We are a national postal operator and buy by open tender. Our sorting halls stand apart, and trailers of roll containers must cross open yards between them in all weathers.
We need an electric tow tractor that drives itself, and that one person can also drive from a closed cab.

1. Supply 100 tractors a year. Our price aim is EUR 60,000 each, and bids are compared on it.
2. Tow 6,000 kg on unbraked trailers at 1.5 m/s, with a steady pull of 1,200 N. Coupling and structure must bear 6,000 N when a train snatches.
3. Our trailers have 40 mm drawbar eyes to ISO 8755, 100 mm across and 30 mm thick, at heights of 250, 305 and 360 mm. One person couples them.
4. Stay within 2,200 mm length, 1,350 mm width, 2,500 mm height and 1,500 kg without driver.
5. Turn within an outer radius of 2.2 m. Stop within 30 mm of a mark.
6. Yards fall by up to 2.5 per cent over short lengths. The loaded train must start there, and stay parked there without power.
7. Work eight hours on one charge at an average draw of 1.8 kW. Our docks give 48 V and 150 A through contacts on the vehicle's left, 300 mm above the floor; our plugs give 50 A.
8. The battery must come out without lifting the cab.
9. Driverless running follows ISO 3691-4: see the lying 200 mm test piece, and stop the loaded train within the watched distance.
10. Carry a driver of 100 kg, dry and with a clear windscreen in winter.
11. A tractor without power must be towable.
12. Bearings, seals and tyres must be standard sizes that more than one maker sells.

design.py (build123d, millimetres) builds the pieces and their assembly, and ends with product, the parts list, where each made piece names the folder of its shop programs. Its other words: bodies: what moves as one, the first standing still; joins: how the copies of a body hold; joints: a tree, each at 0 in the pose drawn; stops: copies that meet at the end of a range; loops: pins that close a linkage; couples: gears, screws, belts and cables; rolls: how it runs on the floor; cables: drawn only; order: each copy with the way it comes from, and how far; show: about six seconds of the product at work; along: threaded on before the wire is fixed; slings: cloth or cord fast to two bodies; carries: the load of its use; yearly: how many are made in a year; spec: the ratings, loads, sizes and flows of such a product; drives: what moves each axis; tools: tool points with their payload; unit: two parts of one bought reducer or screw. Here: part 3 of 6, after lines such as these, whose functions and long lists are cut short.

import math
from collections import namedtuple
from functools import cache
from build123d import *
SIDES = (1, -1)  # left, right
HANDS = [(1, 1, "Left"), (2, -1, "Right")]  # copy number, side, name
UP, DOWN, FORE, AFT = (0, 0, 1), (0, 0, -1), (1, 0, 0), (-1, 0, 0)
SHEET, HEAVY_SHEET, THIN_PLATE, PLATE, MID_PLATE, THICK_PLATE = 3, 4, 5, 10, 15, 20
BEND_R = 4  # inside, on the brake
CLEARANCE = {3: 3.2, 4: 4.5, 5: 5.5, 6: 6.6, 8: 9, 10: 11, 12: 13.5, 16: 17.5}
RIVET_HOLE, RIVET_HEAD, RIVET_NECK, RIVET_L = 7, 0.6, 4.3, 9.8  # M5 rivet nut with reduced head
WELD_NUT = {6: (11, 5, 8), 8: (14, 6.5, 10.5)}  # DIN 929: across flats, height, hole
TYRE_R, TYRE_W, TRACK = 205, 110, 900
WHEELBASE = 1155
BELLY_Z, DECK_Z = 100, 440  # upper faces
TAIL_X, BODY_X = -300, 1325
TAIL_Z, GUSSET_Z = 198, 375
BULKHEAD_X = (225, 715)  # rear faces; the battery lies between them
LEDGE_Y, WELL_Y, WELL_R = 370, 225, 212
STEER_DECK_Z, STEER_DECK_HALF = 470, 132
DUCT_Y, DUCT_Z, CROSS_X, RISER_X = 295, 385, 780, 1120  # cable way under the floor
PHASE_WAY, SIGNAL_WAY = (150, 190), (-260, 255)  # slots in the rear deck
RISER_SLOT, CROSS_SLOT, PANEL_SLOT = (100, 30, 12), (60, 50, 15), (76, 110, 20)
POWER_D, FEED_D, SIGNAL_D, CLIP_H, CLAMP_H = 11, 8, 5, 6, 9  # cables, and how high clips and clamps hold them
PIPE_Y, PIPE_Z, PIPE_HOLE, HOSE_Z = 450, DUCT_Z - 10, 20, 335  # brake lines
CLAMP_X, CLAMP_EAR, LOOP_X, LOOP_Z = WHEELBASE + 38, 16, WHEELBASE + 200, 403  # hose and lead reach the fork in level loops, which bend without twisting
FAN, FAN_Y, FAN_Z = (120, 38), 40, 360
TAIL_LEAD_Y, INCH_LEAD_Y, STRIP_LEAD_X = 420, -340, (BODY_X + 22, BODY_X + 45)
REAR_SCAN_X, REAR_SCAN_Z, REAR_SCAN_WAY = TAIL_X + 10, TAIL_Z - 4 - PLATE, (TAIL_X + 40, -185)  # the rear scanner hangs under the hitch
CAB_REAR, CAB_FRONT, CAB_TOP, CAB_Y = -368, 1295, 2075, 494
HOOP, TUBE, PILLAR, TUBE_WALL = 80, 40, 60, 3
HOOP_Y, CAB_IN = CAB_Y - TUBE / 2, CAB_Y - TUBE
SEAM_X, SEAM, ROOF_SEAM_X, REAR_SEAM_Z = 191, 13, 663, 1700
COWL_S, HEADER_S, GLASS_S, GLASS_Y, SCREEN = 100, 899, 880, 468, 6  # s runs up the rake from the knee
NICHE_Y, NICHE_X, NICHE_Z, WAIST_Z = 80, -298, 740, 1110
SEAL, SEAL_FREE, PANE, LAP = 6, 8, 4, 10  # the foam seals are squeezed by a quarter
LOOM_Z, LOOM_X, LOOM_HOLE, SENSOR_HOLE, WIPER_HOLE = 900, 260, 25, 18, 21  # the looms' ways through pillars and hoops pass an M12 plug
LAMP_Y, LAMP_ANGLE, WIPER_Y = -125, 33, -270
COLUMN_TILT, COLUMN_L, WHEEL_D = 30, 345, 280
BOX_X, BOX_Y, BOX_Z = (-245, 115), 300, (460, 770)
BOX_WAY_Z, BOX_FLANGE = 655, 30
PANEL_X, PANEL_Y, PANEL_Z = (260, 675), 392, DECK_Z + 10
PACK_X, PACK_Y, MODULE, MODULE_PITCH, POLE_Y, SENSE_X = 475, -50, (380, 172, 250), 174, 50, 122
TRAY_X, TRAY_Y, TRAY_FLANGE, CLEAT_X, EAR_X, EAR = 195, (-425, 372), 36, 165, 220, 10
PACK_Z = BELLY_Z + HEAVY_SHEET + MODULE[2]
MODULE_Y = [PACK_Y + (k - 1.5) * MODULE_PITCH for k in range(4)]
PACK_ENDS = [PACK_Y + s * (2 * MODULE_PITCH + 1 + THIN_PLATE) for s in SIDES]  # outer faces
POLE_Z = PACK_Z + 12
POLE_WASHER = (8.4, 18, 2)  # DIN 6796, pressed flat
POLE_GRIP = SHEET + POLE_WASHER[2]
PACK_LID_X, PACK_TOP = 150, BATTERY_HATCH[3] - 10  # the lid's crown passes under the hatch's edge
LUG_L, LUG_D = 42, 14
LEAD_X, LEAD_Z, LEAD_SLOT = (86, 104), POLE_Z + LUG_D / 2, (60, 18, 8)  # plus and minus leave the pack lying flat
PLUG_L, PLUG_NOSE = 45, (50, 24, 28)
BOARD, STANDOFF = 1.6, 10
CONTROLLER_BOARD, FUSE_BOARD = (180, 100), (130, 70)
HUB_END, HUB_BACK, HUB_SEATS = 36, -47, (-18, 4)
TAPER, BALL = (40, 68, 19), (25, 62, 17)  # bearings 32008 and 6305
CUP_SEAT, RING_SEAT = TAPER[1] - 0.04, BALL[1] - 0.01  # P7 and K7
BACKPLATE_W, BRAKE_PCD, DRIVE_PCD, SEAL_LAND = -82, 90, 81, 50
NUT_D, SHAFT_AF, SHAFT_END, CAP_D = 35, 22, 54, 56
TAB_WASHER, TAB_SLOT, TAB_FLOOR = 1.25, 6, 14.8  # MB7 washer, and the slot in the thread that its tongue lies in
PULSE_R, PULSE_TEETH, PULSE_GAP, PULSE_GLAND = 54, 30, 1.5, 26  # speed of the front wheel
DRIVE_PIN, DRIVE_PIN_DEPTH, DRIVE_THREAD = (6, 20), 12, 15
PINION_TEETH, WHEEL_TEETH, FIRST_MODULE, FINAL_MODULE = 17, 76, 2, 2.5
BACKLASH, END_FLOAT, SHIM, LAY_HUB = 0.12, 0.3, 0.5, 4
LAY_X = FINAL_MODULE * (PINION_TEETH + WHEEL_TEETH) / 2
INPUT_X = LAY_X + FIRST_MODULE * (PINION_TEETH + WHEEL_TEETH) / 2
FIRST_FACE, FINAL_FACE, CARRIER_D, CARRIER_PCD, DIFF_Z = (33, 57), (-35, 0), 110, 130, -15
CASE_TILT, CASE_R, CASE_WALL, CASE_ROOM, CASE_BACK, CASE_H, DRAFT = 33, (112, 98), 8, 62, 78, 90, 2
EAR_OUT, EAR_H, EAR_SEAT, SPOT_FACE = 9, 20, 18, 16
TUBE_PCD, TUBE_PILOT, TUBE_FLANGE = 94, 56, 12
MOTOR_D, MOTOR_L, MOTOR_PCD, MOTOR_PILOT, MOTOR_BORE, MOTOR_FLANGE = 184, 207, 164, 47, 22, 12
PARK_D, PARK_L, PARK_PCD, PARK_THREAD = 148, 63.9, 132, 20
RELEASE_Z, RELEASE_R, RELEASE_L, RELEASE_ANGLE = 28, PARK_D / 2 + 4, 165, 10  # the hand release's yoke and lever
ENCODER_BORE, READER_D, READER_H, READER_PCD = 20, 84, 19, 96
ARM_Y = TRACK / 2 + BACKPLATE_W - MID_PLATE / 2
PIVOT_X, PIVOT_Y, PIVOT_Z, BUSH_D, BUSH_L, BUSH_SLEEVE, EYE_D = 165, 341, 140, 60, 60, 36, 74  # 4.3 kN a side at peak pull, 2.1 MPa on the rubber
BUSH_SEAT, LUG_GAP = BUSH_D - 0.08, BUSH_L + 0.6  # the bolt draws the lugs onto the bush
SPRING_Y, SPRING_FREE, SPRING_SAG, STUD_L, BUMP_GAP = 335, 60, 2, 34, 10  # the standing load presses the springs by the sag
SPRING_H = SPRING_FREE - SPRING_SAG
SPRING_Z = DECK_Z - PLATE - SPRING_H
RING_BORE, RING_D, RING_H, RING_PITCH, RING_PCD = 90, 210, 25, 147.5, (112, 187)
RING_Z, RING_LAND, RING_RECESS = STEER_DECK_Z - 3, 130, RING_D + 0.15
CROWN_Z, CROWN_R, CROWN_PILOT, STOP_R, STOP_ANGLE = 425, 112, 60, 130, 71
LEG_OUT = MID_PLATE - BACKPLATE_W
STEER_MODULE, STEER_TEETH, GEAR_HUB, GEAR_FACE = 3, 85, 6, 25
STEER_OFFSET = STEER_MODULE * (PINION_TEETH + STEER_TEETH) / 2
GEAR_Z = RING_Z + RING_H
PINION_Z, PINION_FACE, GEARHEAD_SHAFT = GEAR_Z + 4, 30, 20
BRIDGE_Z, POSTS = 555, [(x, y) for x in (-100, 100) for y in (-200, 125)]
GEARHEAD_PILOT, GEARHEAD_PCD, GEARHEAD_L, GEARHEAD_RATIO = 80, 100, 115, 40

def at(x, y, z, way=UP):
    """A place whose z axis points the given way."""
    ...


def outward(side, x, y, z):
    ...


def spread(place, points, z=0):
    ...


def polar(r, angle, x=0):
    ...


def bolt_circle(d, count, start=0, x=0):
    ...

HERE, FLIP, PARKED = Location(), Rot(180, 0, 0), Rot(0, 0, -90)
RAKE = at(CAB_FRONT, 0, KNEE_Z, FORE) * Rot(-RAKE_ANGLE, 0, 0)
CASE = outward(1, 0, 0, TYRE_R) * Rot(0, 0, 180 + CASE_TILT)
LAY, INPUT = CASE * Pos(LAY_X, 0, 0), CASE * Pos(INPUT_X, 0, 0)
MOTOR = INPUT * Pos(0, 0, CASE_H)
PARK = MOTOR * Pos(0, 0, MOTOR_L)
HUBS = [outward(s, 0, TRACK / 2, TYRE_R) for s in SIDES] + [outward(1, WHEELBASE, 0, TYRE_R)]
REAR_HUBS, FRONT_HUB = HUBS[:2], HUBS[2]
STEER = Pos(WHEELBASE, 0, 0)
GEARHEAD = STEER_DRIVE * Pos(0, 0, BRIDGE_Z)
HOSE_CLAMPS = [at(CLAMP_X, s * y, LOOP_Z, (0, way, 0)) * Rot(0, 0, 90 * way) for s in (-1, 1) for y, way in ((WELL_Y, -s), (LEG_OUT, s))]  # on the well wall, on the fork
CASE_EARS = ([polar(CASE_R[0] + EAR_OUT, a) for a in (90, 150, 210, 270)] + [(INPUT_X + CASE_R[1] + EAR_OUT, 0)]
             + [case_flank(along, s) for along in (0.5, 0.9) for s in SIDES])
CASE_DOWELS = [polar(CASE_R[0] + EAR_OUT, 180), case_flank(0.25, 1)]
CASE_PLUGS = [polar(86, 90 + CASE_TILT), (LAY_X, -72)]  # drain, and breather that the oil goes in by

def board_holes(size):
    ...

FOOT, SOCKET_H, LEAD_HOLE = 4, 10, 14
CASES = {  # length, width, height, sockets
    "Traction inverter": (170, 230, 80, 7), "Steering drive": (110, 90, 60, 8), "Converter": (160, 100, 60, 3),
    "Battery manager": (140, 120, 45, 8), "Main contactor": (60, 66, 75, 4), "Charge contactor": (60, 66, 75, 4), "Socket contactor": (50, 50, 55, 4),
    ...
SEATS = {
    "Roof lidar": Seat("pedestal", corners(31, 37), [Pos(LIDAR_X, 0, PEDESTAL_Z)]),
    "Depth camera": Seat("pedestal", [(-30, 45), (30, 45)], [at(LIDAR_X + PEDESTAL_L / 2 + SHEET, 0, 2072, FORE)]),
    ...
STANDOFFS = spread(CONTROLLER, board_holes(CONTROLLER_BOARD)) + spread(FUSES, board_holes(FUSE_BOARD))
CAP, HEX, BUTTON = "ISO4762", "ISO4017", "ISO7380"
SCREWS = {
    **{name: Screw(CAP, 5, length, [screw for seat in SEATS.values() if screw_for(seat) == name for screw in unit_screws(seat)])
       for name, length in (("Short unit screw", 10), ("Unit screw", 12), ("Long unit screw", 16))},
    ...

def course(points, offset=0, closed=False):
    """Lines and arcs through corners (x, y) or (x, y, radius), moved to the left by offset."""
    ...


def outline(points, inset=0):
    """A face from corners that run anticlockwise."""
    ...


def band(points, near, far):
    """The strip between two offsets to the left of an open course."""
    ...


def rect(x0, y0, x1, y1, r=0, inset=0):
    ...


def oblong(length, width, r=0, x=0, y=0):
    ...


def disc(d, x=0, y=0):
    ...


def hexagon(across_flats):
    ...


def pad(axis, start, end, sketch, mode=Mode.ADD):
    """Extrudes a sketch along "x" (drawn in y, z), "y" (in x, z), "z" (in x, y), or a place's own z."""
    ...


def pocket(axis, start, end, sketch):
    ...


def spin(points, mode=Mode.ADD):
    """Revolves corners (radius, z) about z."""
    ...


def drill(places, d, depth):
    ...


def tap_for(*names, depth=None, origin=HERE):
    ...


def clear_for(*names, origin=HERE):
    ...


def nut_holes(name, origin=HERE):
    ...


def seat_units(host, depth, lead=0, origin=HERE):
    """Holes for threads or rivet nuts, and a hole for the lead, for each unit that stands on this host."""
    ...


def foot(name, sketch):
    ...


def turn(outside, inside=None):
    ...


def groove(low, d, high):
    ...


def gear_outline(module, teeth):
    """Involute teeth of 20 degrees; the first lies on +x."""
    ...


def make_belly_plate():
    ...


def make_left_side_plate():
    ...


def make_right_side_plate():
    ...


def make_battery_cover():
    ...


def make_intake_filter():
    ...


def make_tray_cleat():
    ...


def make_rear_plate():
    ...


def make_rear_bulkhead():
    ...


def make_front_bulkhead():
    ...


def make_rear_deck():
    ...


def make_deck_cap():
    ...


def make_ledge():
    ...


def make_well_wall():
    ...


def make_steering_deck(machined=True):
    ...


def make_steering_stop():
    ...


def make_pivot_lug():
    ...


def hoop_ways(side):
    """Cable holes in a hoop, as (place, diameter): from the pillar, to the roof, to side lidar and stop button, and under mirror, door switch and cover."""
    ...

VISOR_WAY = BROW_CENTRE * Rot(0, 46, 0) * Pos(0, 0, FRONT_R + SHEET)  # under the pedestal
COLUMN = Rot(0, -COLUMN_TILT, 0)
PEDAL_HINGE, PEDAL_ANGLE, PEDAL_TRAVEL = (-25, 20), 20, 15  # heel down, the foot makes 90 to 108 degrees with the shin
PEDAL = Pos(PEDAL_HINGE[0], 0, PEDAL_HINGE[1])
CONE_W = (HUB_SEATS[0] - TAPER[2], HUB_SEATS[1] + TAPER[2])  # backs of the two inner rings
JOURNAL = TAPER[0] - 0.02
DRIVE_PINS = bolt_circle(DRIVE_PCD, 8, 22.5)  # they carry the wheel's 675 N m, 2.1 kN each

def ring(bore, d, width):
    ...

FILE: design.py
def make_tab_washer():
    with BuildPart() as washer:  # one tab is bent into a slot of the tightened nut; the others are drawn flat
        pad("z", 0, TAB_WASHER, disc(44))
        for k in range(1, 13):
            pad(Rot(0, 0, 360 * k / 13), 0, TAB_WASHER, rect(20, -2.4, 28.5, 2.4))
        pad("y", -2.4, 2.4, outline([(20, 0), (24.1 + TAB_WASHER, 0), (24.1 + TAB_WASHER, 5), (24.1, 5), (24.1, TAB_WASHER), (20, TAB_WASHER)]))
        pocket("z", 0, TAB_WASHER, disc(NUT_D + 0.2))
        pad("z", 0, TAB_WASHER, rect(TAB_FLOOR + 0.2, 0.2 - TAB_SLOT / 2, 20, TAB_SLOT / 2 - 0.2))
    return washer.part


def tab_slot_end(washer):
    """The middle of the slot's round end, for a washer that lies at this height."""
    return washer + 0.5


def tab_slot(washer):
    pocket("x", TAB_FLOOR, NUT_D, rect(-TAB_SLOT / 2, tab_slot_end(washer) - TAB_SLOT / 2, TAB_SLOT / 2, washer + 20, TAB_SLOT / 2))


DRIVE_FLANGE = [HUB_END - 3, CUP_SEAT - 0.15, HUB_END, 93, HUB_END + PLATE, CAP_D - 8, SHAFT_END]
DRIVE_FLANGE_BORE = [HUB_END - 3, 58, HUB_END - 0.5, SHAFT_AF, SHAFT_END]


def make_drive_flange():
    with BuildPart() as flange:
        turn(DRIVE_FLANGE, DRIVE_FLANGE_BORE)
        pocket("z", 0, SHAFT_END, hexagon(SHAFT_AF + 0.1))
        drill(spread(HERE, bolt_circle(DRIVE_PCD, 8), HUB_END + PLATE), CLEARANCE[6], PLATE)
        drill(spread(HERE, DRIVE_PINS, HUB_END + PLATE), DRIVE_PIN[0], PLATE)
    return flange.part


HUB_CAP = [HUB_END + PLATE, DRIVE_FLANGE[3], HUB_END + PLATE + SHEET, CAP_D, SHAFT_END + 5]
HUB_CAP_BORE = [HUB_END + PLATE, CAP_D - 7.8, SHAFT_END + 0.5, 0, SHAFT_END + 5]


def make_hub_cap():
    with BuildPart() as cap:
        turn(HUB_CAP, HUB_CAP_BORE)
        drill(spread(HERE, bolt_circle(DRIVE_PCD, 8), HUB_CAP[2]), CLEARANCE[6], SHEET)
    return cap.part


# ---------------------------------------------------------------- drive axle

WELD_SEAT, FACING = 59, 0.4
AXLE_TUBE = [CASE_H - 6, TUBE_PILOT - 0.04, CASE_H, WELD_SEAT, CASE_H + TUBE_FLANGE, 62, ARM_Y - MID_PLATE / 2, WELD_SEAT, TRACK / 2 + BACKPLATE_W, SEAL_LAND,
             TRACK / 2 + CONE_W[0], JOURNAL, TRACK / 2 + CONE_W[1] - 3, NUT_D - 2.4, TRACK / 2 + CONE_W[1], NUT_D, TRACK / 2 + HUB_END - 2]
AXLE_TUBE_BORE = [AXLE_TUBE[0], 27, AXLE_TUBE[-1]]
AXLE_FLANGE, AXLE_FLANGE_BORE = [-FACING, 118, TUBE_FLANGE], [-FACING, WELD_SEAT + 0.1, TUBE_FLANGE]


def make_axle_tube():
    with BuildPart() as tube:
        turn(AXLE_TUBE, AXLE_TUBE_BORE)
        tab_slot(TRACK / 2 + CONE_W[1])
    return tube.part


def make_axle_flange():
    with BuildPart() as flange:
        turn(AXLE_FLANGE, AXLE_FLANGE_BORE)
        split(bisect_by=Plane.XY)  # faced after welding
        drill(spread(HERE, bolt_circle(TUBE_PCD, 6, 30), TUBE_FLANGE), CLEARANCE[10], TUBE_FLANGE)
    return flange.part


def make_trailing_arm():
    top, horn, half, drop = SPRING_Z - PLATE - TYRE_R, DECK_Z - PLATE - BUMP_GAP - TYRE_R, MID_PLATE / 2, PIVOT_Z - TYRE_R
    with BuildPart() as arm:  # its horn is the bump stop, and meets the deck before gear case or tyre can
        pad("y", -half, half, outline([(-62, -68, 60), (PIVOT_X + 53, drop - 67, 50), (PIVOT_X + 53, drop + 30, 50), (45, 75, 40), (45, top), (-54, top),
                                       (-66, horn, 3), (-88, horn, 3), (-62, 40, 60)]))
        pocket("y", -half, half, disc(WELD_SEAT + 0.3))
        pocket("y", -half, half, disc(EYE_D + 0.3, PIVOT_X, drop))
        drill(spread(outward(1, 0, half, 0), bolt_circle(BRAKE_PCD, 4, 45)), CLEARANCE[8], MID_PLATE)
    return arm.part


PIVOT_EYE = [3 - BUSH_L / 2, EYE_D, BUSH_L / 2 - 3]
PIVOT_EYE_BORE = [PIVOT_EYE[0], BUSH_SEAT, PIVOT_EYE[-1]]


def make_pivot_eye():
    with BuildPart() as eye:
        turn(PIVOT_EYE, PIVOT_EYE_BORE)
    return eye.part


def make_spring_seat():
    with BuildPart() as plate:
        pad("z", -PLATE, 0, oblong(104, 104, 12))
        pocket("z", -PLATE, 0, disc(CLEARANCE[16]))
    return plate.part


def make_pivot_bush():
    half = BUSH_L / 2
    with BuildPart() as bush:
        turn([-half, BUSH_SLEEVE, 2 - half, BUSH_D, half - 2, BUSH_SLEEVE, half], [-half, 12.1, half])
    return bush.part


def make_rubber_spring():
    with BuildPart() as spring:
        turn([-STUD_L, 16, 0, 100, SPRING_H, 16, SPRING_H + STUD_L])
    return spring.part


def half_shaft(side):
    with BuildPart() as shaft:
        pad("z", side * DIFF_Z + 14 - TRACK / 2, SHAFT_END, hexagon(SHAFT_AF))
    return shaft.part


def make_left_half_shaft():
    return half_shaft(1)


def make_right_half_shaft():
    return half_shaft(-1)


def case_outline(inset):
    angle = math.degrees(math.acos((CASE_R[0] - CASE_R[1]) / INPUT_X))
    big = [polar(CASE_R[0] - inset, a) for a in (angle, 180, -angle)]
    small = [polar(CASE_R[1] - inset, a, INPUT_X) for a in (-angle, 0, angle)]
    return Face(Wire([Edge.make_three_point_arc(*big), Edge.make_line(big[2], small[0]), Edge.make_three_point_arc(*small), Edge.make_line(small[2], big[0])]))


def case_casting(motor_side, stock=0):
    """One half as cast, with stock on its joint and its bosses."""
    lean, joint = math.tan(math.radians(DRAFT)), Pos(0, 0, -stock)
    ear = outline([(-16, -22), (12, -10, 10), (12, 10, 10), (-16, 22)], -stock * lean)
    pads = [(*p, 9) for p in bolt_circle(MOTOR_PCD, 4, 45, INPUT_X)] if motor_side else [(*p, 16) for p in CASE_PLUGS]
    with BuildPart() as casting:
        extrude(joint * case_outline(-stock * lean), amount=CASE_BACK + stock, taper=DRAFT)
        for x, y, r in [(0, 0, 60), (LAY_X, 0, 41), (INPUT_X, 0, 42), *pads]:
            with Locations((x, y, CASE_BACK)):
                Cone(r + (CASE_H - CASE_BACK) * lean, r - stock * lean, CASE_H + stock - CASE_BACK, align=(Align.CENTER, Align.CENTER, Align.MIN))
        back = casting.faces().filter_by(Axis.Z).group_by(Axis.Z)[1][0]
        fillet([edge for wire in back.inner_wires() for edge in wire.edges()], 3)
        for x, y in CASE_EARS + [(x, y if motor_side else -y) for x, y in CASE_DOWELS]:
            away = math.degrees(math.atan2(y, x - min(max(x, 0), INPUT_X)))
            extrude(joint * Pos(x, y) * Rot(0, 0, away) * ear, amount=EAR_H + stock, taper=DRAFT)
        add(case_room(stock), mode=Mode.SUBTRACT)
    return casting.part


def case_room(below):
    """The hollow of one half, carried on below the joint."""
    with BuildPart(mode=Mode.PRIVATE) as room:
        extrude(Pos(0, 0, -below) * case_outline(CASE_WALL - below * math.tan(math.radians(DRAFT))), amount=CASE_ROOM + 1 + below, taper=DRAFT)
        fillet(room.edges().group_by(Axis.Z)[-1], 4)
    return room.part


def case_bores(motor_side):
    """(x, diameter, depth from the joint, whether it is a bored seat)"""
    seat = CASE_ROOM + BALL[2] + END_FLOAT / 2
    return [(0, CUP_SEAT, CASE_ROOM + TAPER[2] + SHIM, True), (0, TUBE_PILOT, CASE_H, True), (LAY_X, RING_SEAT, seat, True), (LAY_X, 44, seat + 2, False),
            (INPUT_X, RING_SEAT, seat, True), (INPUT_X, MOTOR_PILOT, CASE_H, True) if motor_side else (INPUT_X, 44, seat + 2, False)]


DOWEL, PILOT_DEPTH, SUPPORT_RING = (8, 20), 4, (25, 35, 2)


def make_gear_case():
    with BuildPart() as case:
        add(case_casting(True))
        for x, d, depth, _ in case_bores(True):
            pocket("z", 0, depth, disc(d, x))
        drill(spread(HERE, CASE_EARS, EAR_H), 8, EAR_H)
        drill(spread(HERE, CASE_DOWELS, 11), DOWEL[0], 11)
        drill(spread(HERE, bolt_circle(TUBE_PCD, 6, 30), CASE_H), 10, CASE_H - CASE_ROOM)
        drill(spread(HERE, bolt_circle(MOTOR_PCD, 4, 45, INPUT_X), CASE_H), 8, 16)
    return case.part


def make_gear_cover():
    with BuildPart() as cover:
        add(case_casting(False))
        for x, d, depth, _ in case_bores(False):
            pocket("z", 0, depth, disc(d, x))
        drill(spread(HERE, CASE_EARS, EAR_H), CLEARANCE[8], EAR_H)
        drill(spread(HERE, CASE_EARS, EAR_H), SPOT_FACE, EAR_H - EAR_SEAT)
        drill(spread(HERE, [(x, -y) for x, y in CASE_DOWELS], 11), DOWEL[0], 11)
        drill(spread(HERE, bolt_circle(TUBE_PCD, 6, 30), CASE_H), 10, CASE_H - CASE_ROOM)
        drill(spread(HERE, CASE_PLUGS, CASE_H), 16, CASE_H - CASE_ROOM)
    return cover.part


def make_shim():
    with BuildPart() as shim:  # chosen to preload the differential's bearings
        pad("z", 0, SHIM, disc(TAPER[1] - 0.3))
        pocket("z", 0, SHIM, disc(TUBE_PILOT + 1))
    return shim.part


def make_dowel():
    with BuildPart() as pin:
        turn([0, *DOWEL])
    return pin.part


def make_drive_pin():
    d, length = DRIVE_PIN
    with BuildPart() as pin:
        spin([(d / 2 - 1.2, 0), (d / 2 - 0.6, 0), (d / 2, 1.3), (d / 2, length - 1.3), (d / 2 - 0.6, length), (d / 2 - 1.2, length)])
        pocket("z", 0, length, oblong(0.7, d, 0, 0, d / 2))
    return pin.part


def make_support_ring():
    bore, d, width = SUPPORT_RING
    with BuildPart() as washer:  # the bearing's shoulder beside the small pinion
        pad("z", 0, width, disc(d))
        pocket("z", 0, width, disc(bore + 0.1))
    return washer.part


def make_drain_plug():
    with BuildPart() as plug:
        turn([-16, 16, 0, 22, 5])
        pocket("z", -2, 5, hexagon(8))
    return plug.part


def make_breather():
    with BuildPart() as plug:
        turn([-16, 16, 10, 20, 20])
        pad("z", 0, 7, hexagon(22))
    return plug.part

def make_differential():
    neck, end, seat = CASE_ROOM, CASE_ROOM + TAPER[2] - 1, TAPER[0] + 0.03
    with BuildPart() as carrier:
        turn([-end, seat, -neck, 50, DIFF_Z - 43, CARRIER_D - 0.03, FINAL_FACE[1], 150, FINAL_FACE[1] + 12, CARRIER_D, DIFF_Z + 43, 50, neck, seat, end],
             [-end, 28, DIFF_Z - 38.1, 40.1, DIFF_Z - 26.1, 84, DIFF_Z + 26.1, 40.1, DIFF_Z + 38.1, 28, end])
        pad("x", -44, 44, disc(14, 0, DIFF_Z))  # cross pin
        for s in SIDES:  # bevel pinions without their teeth
            with Locations(at(s * 34, 0, DIFF_Z, (s, 0, 0))):
                Cone(13.5, 21.5, 16)
        drill(spread(HERE, bolt_circle(CARRIER_PCD, 8), FINAL_FACE[1] + 12), 10, 12)
    return carrier.part


def make_side_gear():
    with BuildPart() as gear:
        spin([(0, 10), (19, 10), (36, 19.5), (36, 26), (20, 26), (20, 38), (0, 38)])
        pocket("z", 13.5, 38, hexagon(SHAFT_AF + 0.1))
    return gear.part


def blank(module, teeth):
    return module * (teeth + 2)


def cut_teeth(module, teeth, start, end):
    pocket("z", start, end, Face(Wire.make_circle(blank(module, teeth) / 2 + 1), [gear_outline(module, teeth).outer_wire()]))


Key = namedtuple("Key", "width height length depth shaft z")  # DIN 6885 A, on +x
LAY_KEY, INPUT_KEY = Key(10, 8, 50, 5, 35, (LAY_HUB + FIRST_FACE[1]) / 2), Key(6, 6, 36, 3.5, MOTOR_BORE, CASE_H + 21)
PARK_KEY, PINION_KEY = Key(8, 7, 28, 4, 25, 25), Key(6, 6, 25, 3.5, GEARHEAD_SHAFT, PINION_FACE / 2)
# The lay gear is pressed on, 0.03 tight, which holds 500 N m. Its two keys alone would bear the peak of 322 N m at 102 MPa, counted as 1.5.
LAY_SEAT, LAY_KEY_ANGLES = LAY_KEY.shaft + 0.03, (0, 180)


def key_floor(key):
    return key.shaft / 2 - key.depth


def key_roof(key):
    return key_floor(key) + key.height + 0.3


def key_shape(key, z=0):
    return oblong(key.width, key.length, key.width / 2, 0, key.z + z)


def keyseat(key, z=0, angle=0):
    pocket(Rot(0, 0, angle) * Location(Plane.YZ), key_floor(key), key.shaft, key_shape(key, z))


def keyway(key, start, end, angle=0):
    pocket(Rot(0, 0, angle), start, end, rect(0, -key.width / 2, key_roof(key), key.width / 2))


def make_key(key):
    with BuildPart() as bar:
        pad("x", key_floor(key), key_floor(key) + key.height, key_shape(key))
    return bar.part


SHAFT_L, BALL_SEAT = CASE_ROOM + BALL[2], BALL[0] + 0.01
FINAL_GEAR, FINAL_GEAR_BORE = [FINAL_FACE[0], blank(FINAL_MODULE, WHEEL_TEETH), FINAL_FACE[1]], [FINAL_FACE[0], CARRIER_D, FINAL_FACE[1]]
LAY_GEAR, LAY_GEAR_BORE = [LAY_HUB, 60, FIRST_FACE[0], blank(FIRST_MODULE, WHEEL_TEETH), FIRST_FACE[1]], [LAY_HUB, LAY_KEY.shaft, FIRST_FACE[1]]
LAY_TEETH, INPUT_TEETH = (FINAL_FACE[0] - 2, LAY_HUB), (FIRST_FACE[0] - 2, CASE_ROOM - SUPPORT_RING[2])
LAY_SHAFT = [-SHAFT_L, BALL_SEAT, -CASE_ROOM, 32, LAY_TEETH[0], blank(FINAL_MODULE, PINION_TEETH), LAY_HUB, LAY_SEAT, FIRST_FACE[1] - 0.2, BALL_SEAT, SHAFT_L]
INPUT_SHAFT = [-SHAFT_L, BALL_SEAT, -CASE_ROOM, 33, INPUT_TEETH[0], blank(FIRST_MODULE, PINION_TEETH), INPUT_TEETH[1], BALL_SEAT, CASE_H, MOTOR_BORE - 0.03, CASE_H + 42]
HOB_RUN_OUT = (INPUT_TEETH[0] - 14, 28.5, INPUT_TEETH[0])
LAY_SPACER, LAY_SPACER_BORE = [FIRST_FACE[1], 42, CASE_ROOM - 3, 33, CASE_ROOM], [FIRST_FACE[1], BALL[0] + 0.1, CASE_ROOM]


def make_final_gear():
    with BuildPart() as gear:
        turn(FINAL_GEAR, FINAL_GEAR_BORE)
        cut_teeth(FINAL_MODULE, WHEEL_TEETH, *FINAL_FACE)
        drill(spread(HERE, bolt_circle(CARRIER_PCD, 8)), CLEARANCE[10], -FINAL_FACE[0])
    return gear.part


def make_lay_gear():
    with BuildPart() as gear:
        turn(LAY_GEAR, LAY_GEAR_BORE)
        cut_teeth(FIRST_MODULE, WHEEL_TEETH, *FIRST_FACE)
        for angle in LAY_KEY_ANGLES:
            keyway(LAY_KEY, LAY_HUB, FIRST_FACE[1], angle)
    return gear.part


def make_lay_shaft():
    with BuildPart() as shaft:
        turn(LAY_SHAFT)
        cut_teeth(FINAL_MODULE, PINION_TEETH, *LAY_TEETH)
        for angle in LAY_KEY_ANGLES:
            keyseat(LAY_KEY, angle=angle)
    return shaft.part


def make_input_shaft():
    with BuildPart() as shaft:
        turn(INPUT_SHAFT)
        groove(*HOB_RUN_OUT)
        cut_teeth(FIRST_MODULE, PINION_TEETH, *INPUT_TEETH)
        keyseat(INPUT_KEY)
    return shaft.part


def make_lay_spacer():
    with BuildPart() as spacer:
        turn(LAY_SPACER, LAY_SPACER_BORE)
    return spacer.part


MOTOR_STUDS = [Rot(0, 0, 160 - CASE_TILT) * at(MOTOR_D / 2 + 24, 0, PHASE_WAY[1] - CASE_H + z, FORE) for z in (-30, 0, 30)]


def make_traction_motor():
    with BuildPart() as motor:
        turn([-PILOT_DEPTH + 0.5, MOTOR_PILOT - 0.04, 0, MOTOR_D, MOTOR_L], [-PILOT_DEPTH + 0.5, 40.1, 20, 101, MOTOR_L - 20, 30.1, MOTOR_L])
        with Locations((0, 0, MOTOR_L / 2)), PolarLocations(MOTOR_D / 2, 24, 7.5):
            Box(16, 10, MOTOR_L - 50, mode=Mode.SUBTRACT)  # between the cooling ribs
        pad(MOTOR_STUDS[1], -34, -10, oblong(34, 100, 5))
        for stud in MOTOR_STUDS:
            pad(stud, -10, 0, disc(16))
        for angle in range(45, 360, 90):  # room for the key
            pocket(Rot(0, 0, angle), MOTOR_FLANGE, MOTOR_L, rect(MOTOR_PCD / 2 - 8, -8, MOTOR_D, 8, 7))
        clear_for("Motor screw", origin=MOTOR)
        drill(spread(HERE, bolt_circle(PARK_PCD, 3), MOTOR_L), 6, PARK_THREAD)
    return motor.part


ENCODER_FLAT = rect(ENCODER_BORE / 2 - 1.5, -ENCODER_BORE, ENCODER_BORE, ENCODER_BORE)


def make_traction_rotor():
    shoulder, end = MOTOR_L + PARK_L + 2, MOTOR_L + PARK_L + 14
    with BuildPart() as rotor:
        turn([1, 40, 20.1, 100, MOTOR_L - 20.1, 30, MOTOR_L + 9, PARK_KEY.shaft, shoulder, ENCODER_BORE, end], [1, MOTOR_BORE, 46, 0, end])
        keyway(INPUT_KEY, 1, 46)
        keyseat(PARK_KEY, MOTOR_L)
        pocket("z", shoulder, end, ENCODER_FLAT)
    return rotor.part


def make_parking_brake():
    with BuildPart() as brake:
        turn([0, PARK_D, PARK_L], [0, 43, 8.9, 117, 19.1, 43, PARK_L])
        for s in SIDES:  # trunnions of the hand release
            pad("x", s * (PARK_D / 2 - 2), s * (RELEASE_R - 0.1), disc(14, 0, RELEASE_Z))
            pad("x", s * (PARK_D / 2 - 2), s * (RELEASE_R + THIN_PLATE), disc(8, 0, RELEASE_Z))
        clear_for("Brake screw", origin=PARK)
        tap_for("Reader screw", origin=PARK)
    return brake.part


def make_release_lever():
    r = RELEASE_R
    with BuildPart() as lever:  # its knob hangs under the rear plate; pushed outward, it lifts the armature and latches
        pad("z", -8, 8, band([(r, 10), (r, -r, r - 10), (-r, -r, r - 10), (-r, 10)], 0, THIN_PLATE))
        pocket("x", -PARK_D, PARK_D, disc(8.1))
        pad("y", -RELEASE_L, -r - 1, disc(10))
        with Locations((0, -RELEASE_L, 0)):
            Sphere(11)
    return lever.part


def make_brake_disc():
    with BuildPart() as rotor:
        turn([9, 115, 19, 42, 40], [9, PARK_KEY.shaft, 40])
        keyway(PARK_KEY, 9, 40)
    return rotor.part


def make_encoder_ring():
    with BuildPart() as poles:
        turn([0, 64, 10])
        pocket("z", 0, 10, (disc(ENCODER_BORE + 0.04) - Pos(0.02, 0, 0) * ENCODER_FLAT).faces()[0])
    return poles.part


def make_encoder_reader():
    with BuildPart() as reader:  # a closed cap, which also shuts the brake's bore
        turn([PARK_L, READER_PCD + 12, PARK_L + FOOT, READER_D, PARK_L + READER_H], [PARK_L, 65, PARK_L + READER_H - 3, 0, PARK_L + READER_H])
        clear_for("Reader screw", origin=PARK)
    return reader.part


# ---------------------------------------------------------------- steering

# The nut clamps bush, spacers and both inner rings against the right leg; the bush slides in the left leg, so the fork is not bent.
LEG_BORE, AXLE_AF, SPACER_END, NUT_W = 46, 50, -BACKPLATE_W - 2, LEG_OUT + 2
FRONT_AXLE = [-LEG_OUT - 12, 58, -LEG_OUT, LEG_BORE - 0.03, BACKPLATE_W - 1, JOURNAL, NUT_W - 5, NUT_D - 2.4, NUT_W - 2, NUT_D, NUT_W + 11]
SPACERS = [([a, SEAL_LAND, b], [a, TAPER[0] + 0.1, b]) for a, b in ((BACKPLATE_W, CONE_W[0]), (CONE_W[1], SPACER_END))]
AXLE_BUSH = [SPACER_END, LEG_BORE - 0.05, NUT_W], [SPACER_END, TAPER[0] + 0.02, NUT_W]
CONE_SPACER = [HUB_SEATS[0], 48, HUB_SEATS[0] + 4, 58, HUB_SEATS[1] - 4, 48, HUB_SEATS[1]], [HUB_SEATS[0], TAPER[0] + 0.1, HUB_SEATS[1]]
CROWN_TOP = CROWN_Z + THICK_PLATE
FORK_BOSS = [CROWN_TOP - 8, CROWN_PILOT - 0.3, CROWN_TOP, RING_LAND, RING_Z, RING_BORE - 0.03, RING_Z + 8]
GEAR_TOP = GEAR_HUB + GEAR_FACE
STEERING_GEAR = [-8, RING_BORE - 0.03, 0, RING_LAND, GEAR_HUB, blank(STEER_MODULE, STEER_TEETH), GEAR_TOP]
STEERING_PINION, STEERING_PINION_BORE = [0, blank(STEER_MODULE, PINION_TEETH), PINION_FACE], [0, GEARHEAD_SHAFT, PINION_FACE]
POST_L = BRIDGE_Z - PLATE - STEER_DECK_Z
POST, POST_BORE = [0, 28, POST_L], [0, CLEARANCE[10], POST_L]


def make_fork_crown():
    with BuildPart() as crown:
        pad("z", CROWN_Z, CROWN_TOP, disc(2 * CROWN_R))
        pad("z", CROWN_Z, CROWN_TOP, rect(-STOP_R - 2, -15, 0, 15, 3))  # meets the stops
        pocket("z", CROWN_Z, CROWN_TOP, disc(CROWN_PILOT))
        clear_for("Fork screw", origin=STEER)
    return crown.part


def make_fork_leg(machined=True):
    top, half = CROWN_Z - TYRE_R, MID_PLATE / 2
    with BuildPart() as leg:
        pad("y", -half, half, outline([(-64, -60, 55), (64, -60, 55), (45, top), (-45, top)]))
        pocket("y", -half, half, disc(LEG_BORE - (0 if machined else 0.8)))
        drill(spread(outward(1, 0, half, 0), bolt_circle(BRAKE_PCD, 4, 45)), CLEARANCE[8], MID_PLATE)
        pocket("y", -half, half, disc(5, CLAMP_X - WHEELBASE, LOOP_Z - CLAMP_EAR - TYRE_R))
        seat_units("fork leg", MID_PLATE, 12.5, Pos(WHEELBASE, LEG_OUT - half, TYRE_R))
    return leg.part


def make_pulse_wheel():
    with BuildPart() as wheel:
        pad("z", HUB_END, HUB_END + SHEET, disc(2 * PULSE_R + 6))
        pocket("z", HUB_END, HUB_END + SHEET, disc(SEAL_LAND + 10))
        with Locations((0, 0, HUB_END)), PolarLocations(PULSE_R + 3, PULSE_TEETH):
            Box(14, 5.5, 4 * SHEET, mode=Mode.SUBTRACT)
        clear_for("Pulse wheel screw", origin=FRONT_HUB)
    return wheel.part


def make_wheel_sensor():
    with BuildPart() as sensor:
        foot("Wheel sensor", rect(-23, -11, 23, 19, 6))
        turn([HUB_END + SHEET + PULSE_GAP - LEG_OUT, 12, 1, 20, 2 * CLAMP_H])
        pad("y", -PULSE_GLAND, 0, disc(FEED_D + 6, 0, CLAMP_H))
    return sensor.part


def make_fork_boss():
    with BuildPart() as boss:
        turn(FORK_BOSS)
        clear_for("Fork screw", origin=STEER)
    return boss.part


def make_front_axle():
    with BuildPart() as axle:
        turn(FRONT_AXLE)
        tab_slot(NUT_W)
        pocket("z", FRONT_AXLE[0], -LEG_OUT, Face(Wire.make_circle(AXLE_AF), [hexagon(AXLE_AF).outer_wire()]))
    return axle.part


def make_axle_bush():
    with BuildPart() as bush:
        turn(*AXLE_BUSH)
    return bush.part


def make_cone_spacer():
    with BuildPart() as spacer:  # matched to its hub for 0.05 of end play, so that the nut is tightened home and clamps both cones
        turn(*CONE_SPACER)
    return spacer.part


def make_short_spacer():
    with BuildPart() as spacer:
        turn(*SPACERS[0])
    return spacer.part


def make_long_spacer():
    with BuildPart() as spacer:
        turn(*SPACERS[1])
    return spacer.part


def make_slewing_outer_ring():
    race, middle = RING_PITCH / 2 + 0.25, RING_H / 2
    with BuildPart() as outer:
        spin([(race, 0), (RING_D / 2, 0, 1), (RING_D / 2, RING_H, 1), (race, RING_H), (race, middle + 7), (race + 7, middle), (race, middle - 7)])
        with Locations(*spread(HERE, bolt_circle(RING_PCD[1], 12, 15), RING_H)):
            CounterBoreHole(CLEARANCE[8] / 2, 7, 8.6)
    return outer.part


def make_slewing_inner_ring():
    race, middle = RING_PITCH / 2, RING_H / 2
    with BuildPart() as inner:  # the crossed rollers are drawn as one ridge
        spin([(RING_BORE / 2, 0, 1), (race, 0), (race, middle - 7), (race + 7, middle), (race, middle + 7), (race, RING_H), (RING_BORE / 2, RING_H, 1)])
        drill(spread(HERE, bolt_circle(RING_PCD[0], 12), RING_H), 8, RING_H)
    return inner.part


def make_steering_gear():
    with BuildPart() as gear:
        turn(STEERING_GEAR)
        cut_teeth(STEER_MODULE, STEER_TEETH, GEAR_HUB, GEAR_TOP)
        drill(spread(HERE, bolt_circle(RING_PCD[0], 6), GEAR_TOP), CLEARANCE[8], GEAR_TOP)
        drill([Pos(0, 0, GEAR_TOP)], 8, 14)
    return gear.part


def make_steering_pinion():
    with BuildPart() as pinion:
        turn(STEERING_PINION, STEERING_PINION_BORE)
        cut_teeth(STEER_MODULE, PINION_TEETH, 0, PINION_FACE)
        keyway(PINION_KEY, 0, PINION_FACE)
    return pinion.part


def make_end_washer():
    return ring(CLEARANCE[6], 28, SHEET)


def make_bridge_post():
    with BuildPart() as post:
        turn(POST, POST_BORE)
    return post.part


def make_steering_bridge(machined=True):
    (x0, y0), (x1, y1), origin = POSTS[0], POSTS[-1], STEER * Pos(0, 0, BRIDGE_Z)
    with BuildPart() as bridge:
        pad("z", -PLATE, 0, rect(x0 - 18, y0 - 18, x1 + 18, y1 + 18, 18))
        pocket("z", -PLATE, 0, disc(GEARHEAD_PILOT - (0 if machined else 0.8), 0, -STEER_OFFSET))
        clear_for("Bridge screw", origin=origin)
        tap_for("Gearhead screw", origin=origin)
        seat_units("bridge", PLATE, 30.5, origin)
    return bridge.part


def make_gearhead():
    with BuildPart() as case:
        pad("z", 0, PLATE, oblong(90, 90, 8))
        turn([-3, GEARHEAD_PILOT - 0.04, 1, 82, GEARHEAD_L])
        spin([(0, -3), (12.55, -3), (12.55, 20), (31, 20), (31, 95), (7.1, 95), (7.1, GEARHEAD_L), (0, GEARHEAD_L)], Mode.SUBTRACT)
        drill(spread(HERE, bolt_circle(GEARHEAD_PCD, 4, 45), PLATE), CLEARANCE[6], PLATE)
    return case.part


GEARHEAD_TIP = PINION_Z + 0.5 - BRIDGE_Z


def make_gearhead_shaft():
    with BuildPart() as shaft:
        turn([GEARHEAD_TIP, GEARHEAD_SHAFT - 0.02, PINION_Z + PINION_FACE - BRIDGE_Z, 25, 20.1, 61, 94.9], [GEARHEAD_TIP, 6, GEARHEAD_TIP + 16, 0, 70, 14.4, 94.9])
        keyseat(PINION_KEY, PINION_Z - BRIDGE_Z)
    return shaft.part


SERVO_L = 125


def make_steering_motor():
    with BuildPart() as motor:
        pad("z", 0, SERVO_L, oblong(60, 60, 8))
        spin([(0, 0), (7.05, 0), (7.05, 12), (16.5, 12), (16.5, 90), (0, 90)], Mode.SUBTRACT)
        for x in (-14, 14):
            pad("z", SERVO_L, SERVO_L + SOCKET_H, disc(16, x))
    return motor.part


def make_steering_rotor():
    with BuildPart() as rotor:
        turn([71 - GEARHEAD_L, 14, 12.1, 32, 89.9])
    return rotor.part


def make_angle_magnet():
    with BuildPart() as magnet:
        turn([-10, 8, 0, 14, BRIDGE_Z - PLATE - GEAR_Z - GEAR_TOP - 1.5])
        pad("z", 0, 8, hexagon(17))
    return magnet.part


ANGLE_PLUG = (-18 - SOCKET_H, 10)  # it points aft, under the footboard


def make_angle_sensor():
    with BuildPart() as sensor:
        foot("Angle sensor", oblong(38, 70, 12))
        turn([-PLATE, 30, 1, 36, 18])
        pad("x", ANGLE_PLUG[0], 0, disc(14, 0, ANGLE_PLUG[1]))
    return sensor.part


# ---------------------------------------------------------------- battery and electrics

def hat(half, floor, top, flange, thickness, x=0):
    """The underside of a tray with two outward flanges."""
    side = [(half, floor, BEND_R + thickness), (half, top - thickness, BEND_R), (half + flange, top - thickness)]
    return [(x - p[0], *p[1:]) for p in side[::-1]] + [(x + p[0], *p[1:]) for p in side]


TRAY_LINE = hat(TRAY_X + HEAVY_SHEET, BELLY_Z, PACK_Z - EAR, TRAY_FLANGE, HEAVY_SHEET, PACK_X)
PACK_LID_SIDE = [(PACK_LID_X, PACK_TOP - SHEET, BEND_R), (PACK_LID_X, PACK_Z, BEND_R + SHEET), (TRAY_LINE[-1][0] - PACK_X, PACK_Z)]
PACK_LID_LINE = [(PACK_X + s * p[0], *p[1:]) for s in (-1, 1) for p in PACK_LID_SIDE[::s]]  # its underside
PACK_ENTRY = outward(1, PACK_X + LEAD_X[1], PACK_ENDS[0] - THIN_PLATE / 2, LEAD_Z)
PACK_HOLES = [(POWER_D, LEAD_X[0] - LEAD_X[1]), (POWER_D, 0), (SIGNAL_D, SENSE_X - LEAD_X[1])]


def make_battery_tray():
    with BuildPart() as tray:
        pad("y", *TRAY_Y, band(TRAY_LINE, 0, HEAVY_SHEET))
        clear_for("Tray screw")
        nut_holes("Pack screw")
    return tray.part


def make_battery_lid():
    with BuildPart() as lid:  # clamps the modules by their ears and closes the pack; it is bedded on butyl tape
        pad("y", *PACK_ENDS, band(PACK_LID_LINE, 0, SHEET))
        clear_for("Pack screw")
    return lid.part


def pack_section():
    """The room between tray and lid."""
    low, high = course(TRAY_LINE, HEAVY_SHEET), course(PACK_LID_LINE)
    return Face(Wire([*low, Edge.make_line(low[-1] @ 1, high[-1] @ 1), *high, Edge.make_line(high[0] @ 0, low[0] @ 0)]))


def make_pack_head():
    with BuildPart() as plate:  # faces the hatch, and carries the pack's fuse, manager and connector
        pad("y", PACK_ENDS[0] - THIN_PLATE, PACK_ENDS[0], pack_section())
        pocket(PACK_ENTRY, -THIN_PLATE, THIN_PLATE, oblong(*LEAD_SLOT))
        seat_units("pack", THIN_PLATE)
    return plate.part


def make_pack_end():
    with BuildPart() as plate:
        pad("y", PACK_ENDS[1], PACK_ENDS[1] + THIN_PLATE, pack_section())
    return plate.part


def make_battery_module():
    length, width, height = MODULE
    with BuildPart() as module:
        pad("z", 0, height, oblong(length, width, 6))
        for k in (-1, 0, 1):  # between the four cells
            for s in SIDES:
                pocket("z", 0, height, oblong(4, 6, 0, k * length / 4, s * width / 2))
        pad("z", height - EAR, height, oblong(2 * EAR_X + 24, width, 6))
        for s in SIDES:
            pad("z", height, height + POLE_Z - PACK_Z, disc(26, 0, s * POLE_Y))
        pad("z", height, height + SOCKET_H, disc(16, SENSE_X, -POLE_Y))  # socket for cell voltages and thermistor
        drill([Pos(0, s * POLE_Y, height + POLE_Z - PACK_Z) for s in SIDES], 8, 16)
        drill([Pos(s * EAR_X, 0, height) for s in SIDES], CLEARANCE[8], EAR)
    return module.part


LINK_PITCH = MODULE_PITCH - 2 * POLE_Y


def make_busbar():
    with BuildPart() as bar:
        pad("z", 0, SHEET, oblong(LINK_PITCH + 28, 30, 5))
        drill([Pos(s * LINK_PITCH / 2, 0, SHEET) for s in SIDES], CLEARANCE[8], SHEET)
    return bar.part


def make_cable_lug():
    with BuildPart() as lug:
        pad("z", 0, SHEET, rect(-12, -11, 20, 11, 6))
        pad("x", 14, LUG_L, oblong(LUG_D, LUG_D, 5, 0, LUG_D / 2))  # as crimped
        pocket("z", 0, SHEET, disc(8.4))
    return lug.part


def grip_screw_head(x=0):
    pocket("z", 0, POLE_GRIP + 0.5, disc(POLE_WASHER[1] + 1, x))
    pocket("z", 0, POLE_GRIP + 8, disc(12.6, x))


def make_pole_boot():
    skirt = PACK_Z - POLE_Z
    with BuildPart() as boot:  # covers pole, palm and barrel, down to the module's top
        pad("z", skirt, LUG_D + 2, rect(-17, -17, LUG_L + 4, 17, 8))
        pocket("z", skirt, SHEET + 0.5, rect(-15, -15, LUG_L + 2, 15, 6))
        pocket("z", 0, LUG_D, rect(12, -8, LUG_L + 2, 8))
        pocket("x", LUG_L, LUG_L + 4, rect(-POWER_D / 2, skirt - POWER_D, POWER_D / 2, (LUG_D + POWER_D) / 2, POWER_D / 2))
        grip_screw_head()
    return boot.part


def make_link_boot():
    skirt = PACK_Z - POLE_Z
    with BuildPart() as boot:
        pad("z", skirt, POLE_GRIP + 10, oblong(LINK_PITCH + 35, 37, 8))
        pocket("z", skirt, SHEET + 0.5, oblong(LINK_PITCH + 30, 32, 6))
        for s in SIDES:
            grip_screw_head(s * LINK_PITCH / 2)
    return boot.part


def make_heat_sink():
    with BuildPart() as sink:
        foot("Heat sink", oblong(200, 400, 2))
        with Locations((0, 0, 20)), GridLocations(0, 10, 1, 36):
            Box(200, 2, 40)
    return sink.part


def make_cooling_fan():
    size, depth = FAN
    with BuildPart() as fan:  # draws filtered air from the battery cover and the cab over the heat sink, and blows it out under the deck
        foot("Cooling fan", oblong(size, size, 6))
        pad("z", FOOT, depth, disc(size))
        pocket("z", 0, depth, disc(size - 6))
        pad("z", FOOT, depth, disc(46))
        with PolarLocations(38, 7):
            with Locations(Pos(0, 0, depth / 2) * Rot(35, 0, 0)):
                Box(32, 28, 1.5)
        with Locations((0, 0, depth - 1)), PolarLocations(0, 2, 45, 180):  # finger guard
            Box(size - 3, 4, 2)
        for r in (31, 39, 47):
            spin([(r, depth - 2), (r + 2, depth - 2), (r + 2, depth), (r, depth)])
    return fan.part


PANEL_WAY, CONNECTOR = (PACK_X + 5, 305), SEATS["Battery connector"].places[0]
PANEL_WAYS = [(PANEL_WAY[0], s * PANEL_WAY[1]) for s in SIDES] + [(CONNECTOR.position.X, PANEL_WAY[1])]  # the battery's plug lifts out through the last


def make_power_panel():
    with BuildPart() as panel:
        pad("z", DECK_Z, PANEL_Z, rect(PANEL_X[0], -PANEL_Y, PANEL_X[1], PANEL_Y, 8))
        for way in PANEL_WAYS:
            pocket("z", DECK_Z, PANEL_Z, oblong(*PANEL_SLOT, *way))
        clear_for("Panel screw")
        seat_units("panel", PANEL_Z - DECK_Z)
    return panel.part


BOX_SLOT = (524, 90, 20)


def make_control_box():
    with BuildPart() as box:
        line = hat((BOX_X[1] - BOX_X[0]) / 2, BOX_Z[0], BOX_Z[1] - SHEET, BOX_FLANGE, SHEET, sum(BOX_X) / 2)
        pad("y", SHEET + 1 - BOX_Y + BEND_R, BOX_Y - SHEET - 1 - BEND_R, band(line, 0, SHEET))
        pocket("x", *BOX_X, oblong(*BOX_SLOT, 0, BOX_WAY_Z))
        clear_for("Box screw")
        nut_holes("Lid screw")
        drill(STANDOFFS, 3, STANDOFF + SHEET)
        seat_units("box", SHEET)
    return box.part


def make_box_lid():
    r = BEND_R + SHEET
    with BuildPart() as lid:
        pad("x", BOX_X[0] - BOX_FLANGE, BOX_X[1] + BOX_FLANGE, band([(BOX_Y, BOX_Z[0]), (BOX_Y, BOX_Z[1], r), (-BOX_Y, BOX_Z[1], r), (-BOX_Y, BOX_Z[0])], 0, SHEET))
        clear_for("Lid screw")
    return lid.part


def make_edge_guard(slot, wall):
    length, width, r = slot
    with BuildPart() as guard:
        pad("z", -wall - 2, 2, oblong(length, width, r))
        pocket("z", -wall - 2, 2, oblong(length - 6, width - 6, r - 3))
    return guard.part


def lane_offset(lane):
    return 8 * lane - 43


def lane_holes(*lanes):
    """The first lane takes a thicker cable."""
    return [(SIGNAL_D if lane else FEED_D, lane_offset(lane)) for lane in lanes]


DUCT_HOLES = lane_holes(*range(12))
RISER_HOLES = {1: lane_holes(0, 1, 2), -1: lane_holes(*range(7), 10, 11)}
PEDAL_HOLES = lane_holes(1, 2, 8, 9, 10)
CHARGE_HOLES = [(POWER_D, -21), (POWER_D, -6), (FEED_D, 8), (FEED_D, 21)]
FAN_LEAD = -52
PHASE_HOLES = [(POWER_D, 0, y) for y in (-30, 0, 30)] + [(SIGNAL_D, 0, y) for y in (FAN_LEAD, 55)]
SIGNAL_HOLES = [(SIGNAL_D, -6, y) for y in (-22, -14)]


def make_cable_entry(slot, wall, holes):
    with BuildPart() as entry:  # split, so that plugs pass; it grips each cable
        pad("z", -wall / 2, wall / 2, oblong(*slot))
        for hole in holes:
            pocket("z", -wall, wall, disc(*hole))
    return entry.part


def make_pipe_grommet():
    return ring(SIGNAL_D, PIPE_HOLE, PLATE)


def make_cable_clip():
    with BuildPart() as clip:
        pad("z", 0, 2, oblong(19, 19, 2))
        pad("x", -5, 5, rect(-4.5, 0, 4.5, CLIP_H + 4.5, 2))
        pocket("x", -5, 5, disc(SIGNAL_D, 0, CLIP_H))
    return clip.part


def make_hose_clamp():
    with BuildPart() as clamp:
        pad("z", 0, FOOT, rect(-7, -7, 23, 7, 3))
        pad("y", -7, 7, rect(-7, 0, 7, CLAMP_H + 7, 3))
        pocket("y", -7, 7, disc(FEED_D, 0, CLAMP_H))
        clear_for("Clamp screw", origin=HOSE_CLAMPS[0])
    return clamp.part


def make_grommet(d, bore):
    with BuildPart() as grommet:
        spin([(bore / 2, -TUBE_WALL - 3), (d / 2 - 1, -TUBE_WALL - 3), (d / 2 + 0.6, -TUBE_WALL), (d / 2, -TUBE_WALL), (d / 2, 0), (d / 2 + 2, 0), (d / 2 + 2, 2, 1), (bore / 2, 2, 1)])
    return grommet.part


def make_box_mount():
    with BuildPart() as mount:
        turn([-PLATE, 8, 0, 30, BOX_Z[0] - DECK_Z], [-PLATE, 0, 10, 8, BOX_Z[0] - DECK_Z])
    return mount.part


def sockets(name):
    length, width, _, count = CASES[name]
    rows = 1 if count < 4 else 2
    across = math.ceil(count / rows)
    return [((k // across - (rows - 1) / 2) * length / 2, (k % across - (across - 1) / 2) * min(width / across, 30)) for k in range(count)]


def make_cased_unit(name):
    length, width, height, _ = CASES[name]
    with BuildPart() as unit:
        foot(name, oblong(length + 28, width, 4))
        pad("z", FOOT, height, oblong(length, width, 6))
        chamfer(unit.faces().sort_by(Axis.Z)[-1].edges(), 2)
        with Locations(*spread(HERE, sockets(name), height + SOCKET_H / 2)):
            Cylinder(8, SOCKET_H)
    return unit.part


PLUG_MOUTH = Pos(0, -CASES["Battery connector"][1] / 2, CASES["Battery connector"][2] / 2) * Rot(90, 0, 0)


def make_battery_connector():
    case = make_cased_unit("Battery connector")
    with BuildPart() as socket:
        add(case)
        pocket(PLUG_MOUTH, -PLUG_NOSE[2] - 1, 0, oblong(*PLUG_NOSE[:2], 6))
    return socket.part


def make_battery_plug():
    with BuildPart() as plug:  # pulled up and laid on the power panel, it frees the pack
        pad("z", -PLUG_NOSE[2], 0, oblong(*PLUG_NOSE[:2], 6))
        chamfer(plug.faces().sort_by(Axis.Z)[0].edges(), 1)
        pad("z", 0, PLUG_L, oblong(54, 28, 6))
        pad("z", PLUG_L - 8, PLUG_L, oblong(62, 32, 8))  # grip
    return plug.part


def board(size):
    with BuildPart() as laminate:
        pad("z", 0, BOARD, oblong(*size))
        drill(spread(HERE, board_holes(size), BOARD), CLEARANCE[3], BOARD)
    return laminate.part


def make_controller_board():
    return board(CONTROLLER_BOARD)


def make_fuse_board():
    return board(FUSE_BOARD)


def make_standoff():
    with BuildPart() as post:
        pad("z", -STANDOFF, 0, hexagon(5.5))
        pad("z", -STANDOFF - 6, -STANDOFF, disc(3))
        pocket("z", -7, 0, disc(3))
    return post.part


# ---------------------------------------------------------------- fasteners

HEADS = {CAP: {3: (5.5, 3, 2.5), 4: (7, 4, 3), 5: (8.5, 5, 4), 6: (10, 6, 5), 8: (13, 8, 6), 10: (16, 10, 8)},  # diameter, height, socket
         BUTTON: {4: (7.6, 2.2, 2.5), 5: (9.5, 2.75, 3), 6: (10.5, 3.3, 4), 10: (17.5, 5.5, 6)},
         HEX: {10: (16, 6.4, 0), 12: (18, 7.5, 0), 16: (24, 10, 0)}}


@cache
def make_screw(standard, d, length):
    across, height, socket = HEADS[standard][d]
    with BuildPart() as screw:
        pad("z", -length, 0, disc(d))
        if standard == BUTTON:
            spin([(0, 0), (across / 2, 0), (across / 2, height * 0.2), (across * 0.4, height * 0.65), (across * 0.25, height), (0, height)])
        else:
            pad("z", 0, height, hexagon(across) if standard == HEX else disc(across))
        if socket:
            pocket("z", height * 0.45, height, hexagon(socket))
    return screw.part


def make_nut(d, height):
    with BuildPart() as nut:
        pad("z", 0, height, hexagon(HEADS[HEX][d][0]))
        pad("z", height, height + 0.3 * d, disc(1.35 * d))  # nylon insert
        pocket("z", 0, 2 * height, disc(d))
    return nut.part


def make_rivet_nut():
    with BuildPart() as nut:  # as set, without the collar that folds behind the wall
        spin([(2.5, -RIVET_L), (RIVET_HOLE / 2, -RIVET_L), (RIVET_HOLE / 2, 0), (3.95, 0), (3.95, RIVET_HEAD), (2.8, RIVET_HEAD), (2.8, -RIVET_NECK), (2.5, -RIVET_NECK)])
    return nut.part


def make_weld_nut(d):
    across, height, pilot = WELD_NUT[d]
    with BuildPart() as nut:
        pad("z", 0, height, hexagon(across))
        pad("z", -0.8, 0, disc(pilot - 0.1))
        pocket("z", -1, height, disc(d))
    return nut.part


def make_quarter_spacer():
    return ring(5.3, 10, SEAL - RIVET_HEAD)


def make_washer(bore, d, thickness):
    with BuildPart() as washer:
        pad("z", -thickness, 0, disc(d))
        pocket("z", -thickness, 0, disc(bore))
    return washer.part


# ---------------------------------------------------------------- assembly

CROSS_RAILS = ([at(CAB_REAR + TUBE / 2, 0, z, FORE) for z in (WAIST_Z, REAR_SEAM_Z)]
               + [at(x, 0, CAB_TOP - TUBE / 2, FORE) for x in (SEAM_X, ROOF_SEAM_X)] + [RAKE * Pos(0, COWL_S, -TUBE / 2)])
TAPERS = ([hub * seat for hub in HUBS for seat in (Pos(0, 0, HUB_SEATS[0]) * FLIP, Pos(0, 0, HUB_SEATS[1]))]
          + [CASE * way * Pos(0, 0, CASE_ROOM + TAPER[2]) * FLIP for way in (HERE, FLIP)])
BALLS = [shaft * way * Pos(0, 0, CASE_ROOM) for shaft in (LAY, INPUT) for way in (HERE, FLIP)]
DUCTS = [at(BULKHEAD_X[1] + PLATE / 2, s * DUCT_Y, DUCT_Z, FORE) * Rot(0, 0, 90 - 90 * s) for s in SIDES]
PIVOTS = [outward(s, PIVOT_X, PIVOT_Y, PIVOT_Z) for s in SIDES]
GROMMETS = {
    "Loom grommet": [place for s in SIDES for place in (at(SEAM_X, s * CAB_IN, LOOM_Z, (0, -s, 0)), hoop_ways(s)[1][0])] + [VISOR_WAY],
    "Small grommet": [place for s in SIDES for place, _ in hoop_ways(s)[2:4]],
}

CLIPS = ([("Cross rail-4", at(ROOF_SEAM_X, y, CAB_TOP - TUBE, DOWN)) for y in (14, -14, LAMP_Y, WIPER_Y)]
         + [("Niche rail-1", at(CAB_REAR + HOOP, y, NICHE_Z + TUBE / 2, FORE) * Rot(0, 0, 90)) for y in (TAIL_LEAD_Y, -TAIL_LEAD_Y, INCH_LEAD_Y)]
         + [("Bumper-1", Pos(x, s * 425, BELLY_Z) * Rot(0, 0, 90)) for x, s in ((STRIP_LEAD_X[0], 1), (STRIP_LEAD_X[0], -1), (STRIP_LEAD_X[1], 1))]
         + [(f"Ledge-{k}", at(PACK_X + x, side * PIPE_Y, DECK_Z - PLATE, DOWN)) for k, side, _ in HANDS for x in (-100, 100)]
         + [("Rear plate-1", at(TAIL_X + THICK_PLATE, REAR_SCAN_WAY[1], TAIL_Z + z, FORE) * Rot(0, 0, 90)) for z in (20, 130)])
SERVO = GEARHEAD * Pos(0, 0, GEARHEAD_L)
END_POLES = [Pos(PACK_X, y, POLE_Z) for y in (MODULE_Y[-1] + POLE_Y, MODULE_Y[0] - POLE_Y)]
LINKS = [Pos(PACK_X, y + MODULE_PITCH / 2, POLE_Z) * Rot(0, 0, 90) for y in MODULE_Y[:3]]
NUT_SEATS = [hub * Pos(0, 0, w) for hub, w in zip(HUBS, (CONE_W[1], CONE_W[1], NUT_W))]
HANDWHEEL = SEATS["Steering column"].places[0] * COLUMN * Pos(0, 0, COLUMN_L)
TREADLES = [SEATS[name].places[0] * PEDAL * Rot(0, -PEDAL_ANGLE, 0) for name in ("Accelerator base", "Brake pedal base")]


def placed(piece, places, shift=HERE):
    return [PARKED * place * shift * piece for place in places]


def paired(piece, y, x=0, z=0):
    return placed(piece, [Pos(x, s * y, z) for s in SIDES])


def seated(piece, name):
    return placed(piece, SEATS[name].places)


def screws(name):
    return placed(make_screw(*SCREWS[name][:3]), SCREWS[name].places)


if __name__ == "__main__":
    assembly = Compound(children=[
        PARKED * make_belly_plate(),  # Belly plate-1
        PARKED * make_left_side_plate(),  # Left side plate-1
        PARKED * make_right_side_plate(),  # Right side plate-1
        PARKED * make_battery_cover(),  # Battery cover-1
        *seated(make_intake_filter(), "Intake filter"),  # Intake filter
        *placed(make_tray_cleat(), [Pos(PACK_X + s * CLEAT_X, TRAY_Y[0], BELLY_Z) for s in SIDES]),  # Tray cleat
        PARKED * make_rear_plate(),  # Rear plate-1
        PARKED * Pos(BULKHEAD_X[0], 0, 0) * make_rear_bulkhead(),  # Rear bulkhead-1
        PARKED * Pos(BULKHEAD_X[1], 0, 0) * make_front_bulkhead(),  # Front bulkhead-1
        PARKED * make_rear_deck(),  # Rear deck-1
        PARKED * make_deck_cap(),  # Deck cap-1
        *placed(make_ledge(), [Pos(0, 0, DECK_Z - PLATE / 2) * way for way in (HERE, FLIP)]),  # Ledge
        *paired(make_well_wall(), WELL_Y + PLATE / 2),  # Well wall
        PARKED * STEER * Pos(0, 0, STEER_DECK_Z) * make_steering_deck(),  # Steering deck-1
        *placed(make_steering_stop(), [STEER * Rot(0, 0, 180 + s * STOP_ANGLE) * Pos(STOP_R, 0, STEER_DECK_Z - THICK_PLATE) for s in SIDES]),  # Steering stop
        *placed(make_pivot_lug(), [Pos(PIVOT_X, s * PIVOT_Y + k * (LUG_GAP + PLATE) / 2, PIVOT_Z) for s in SIDES for k in SIDES]),  # Pivot lug
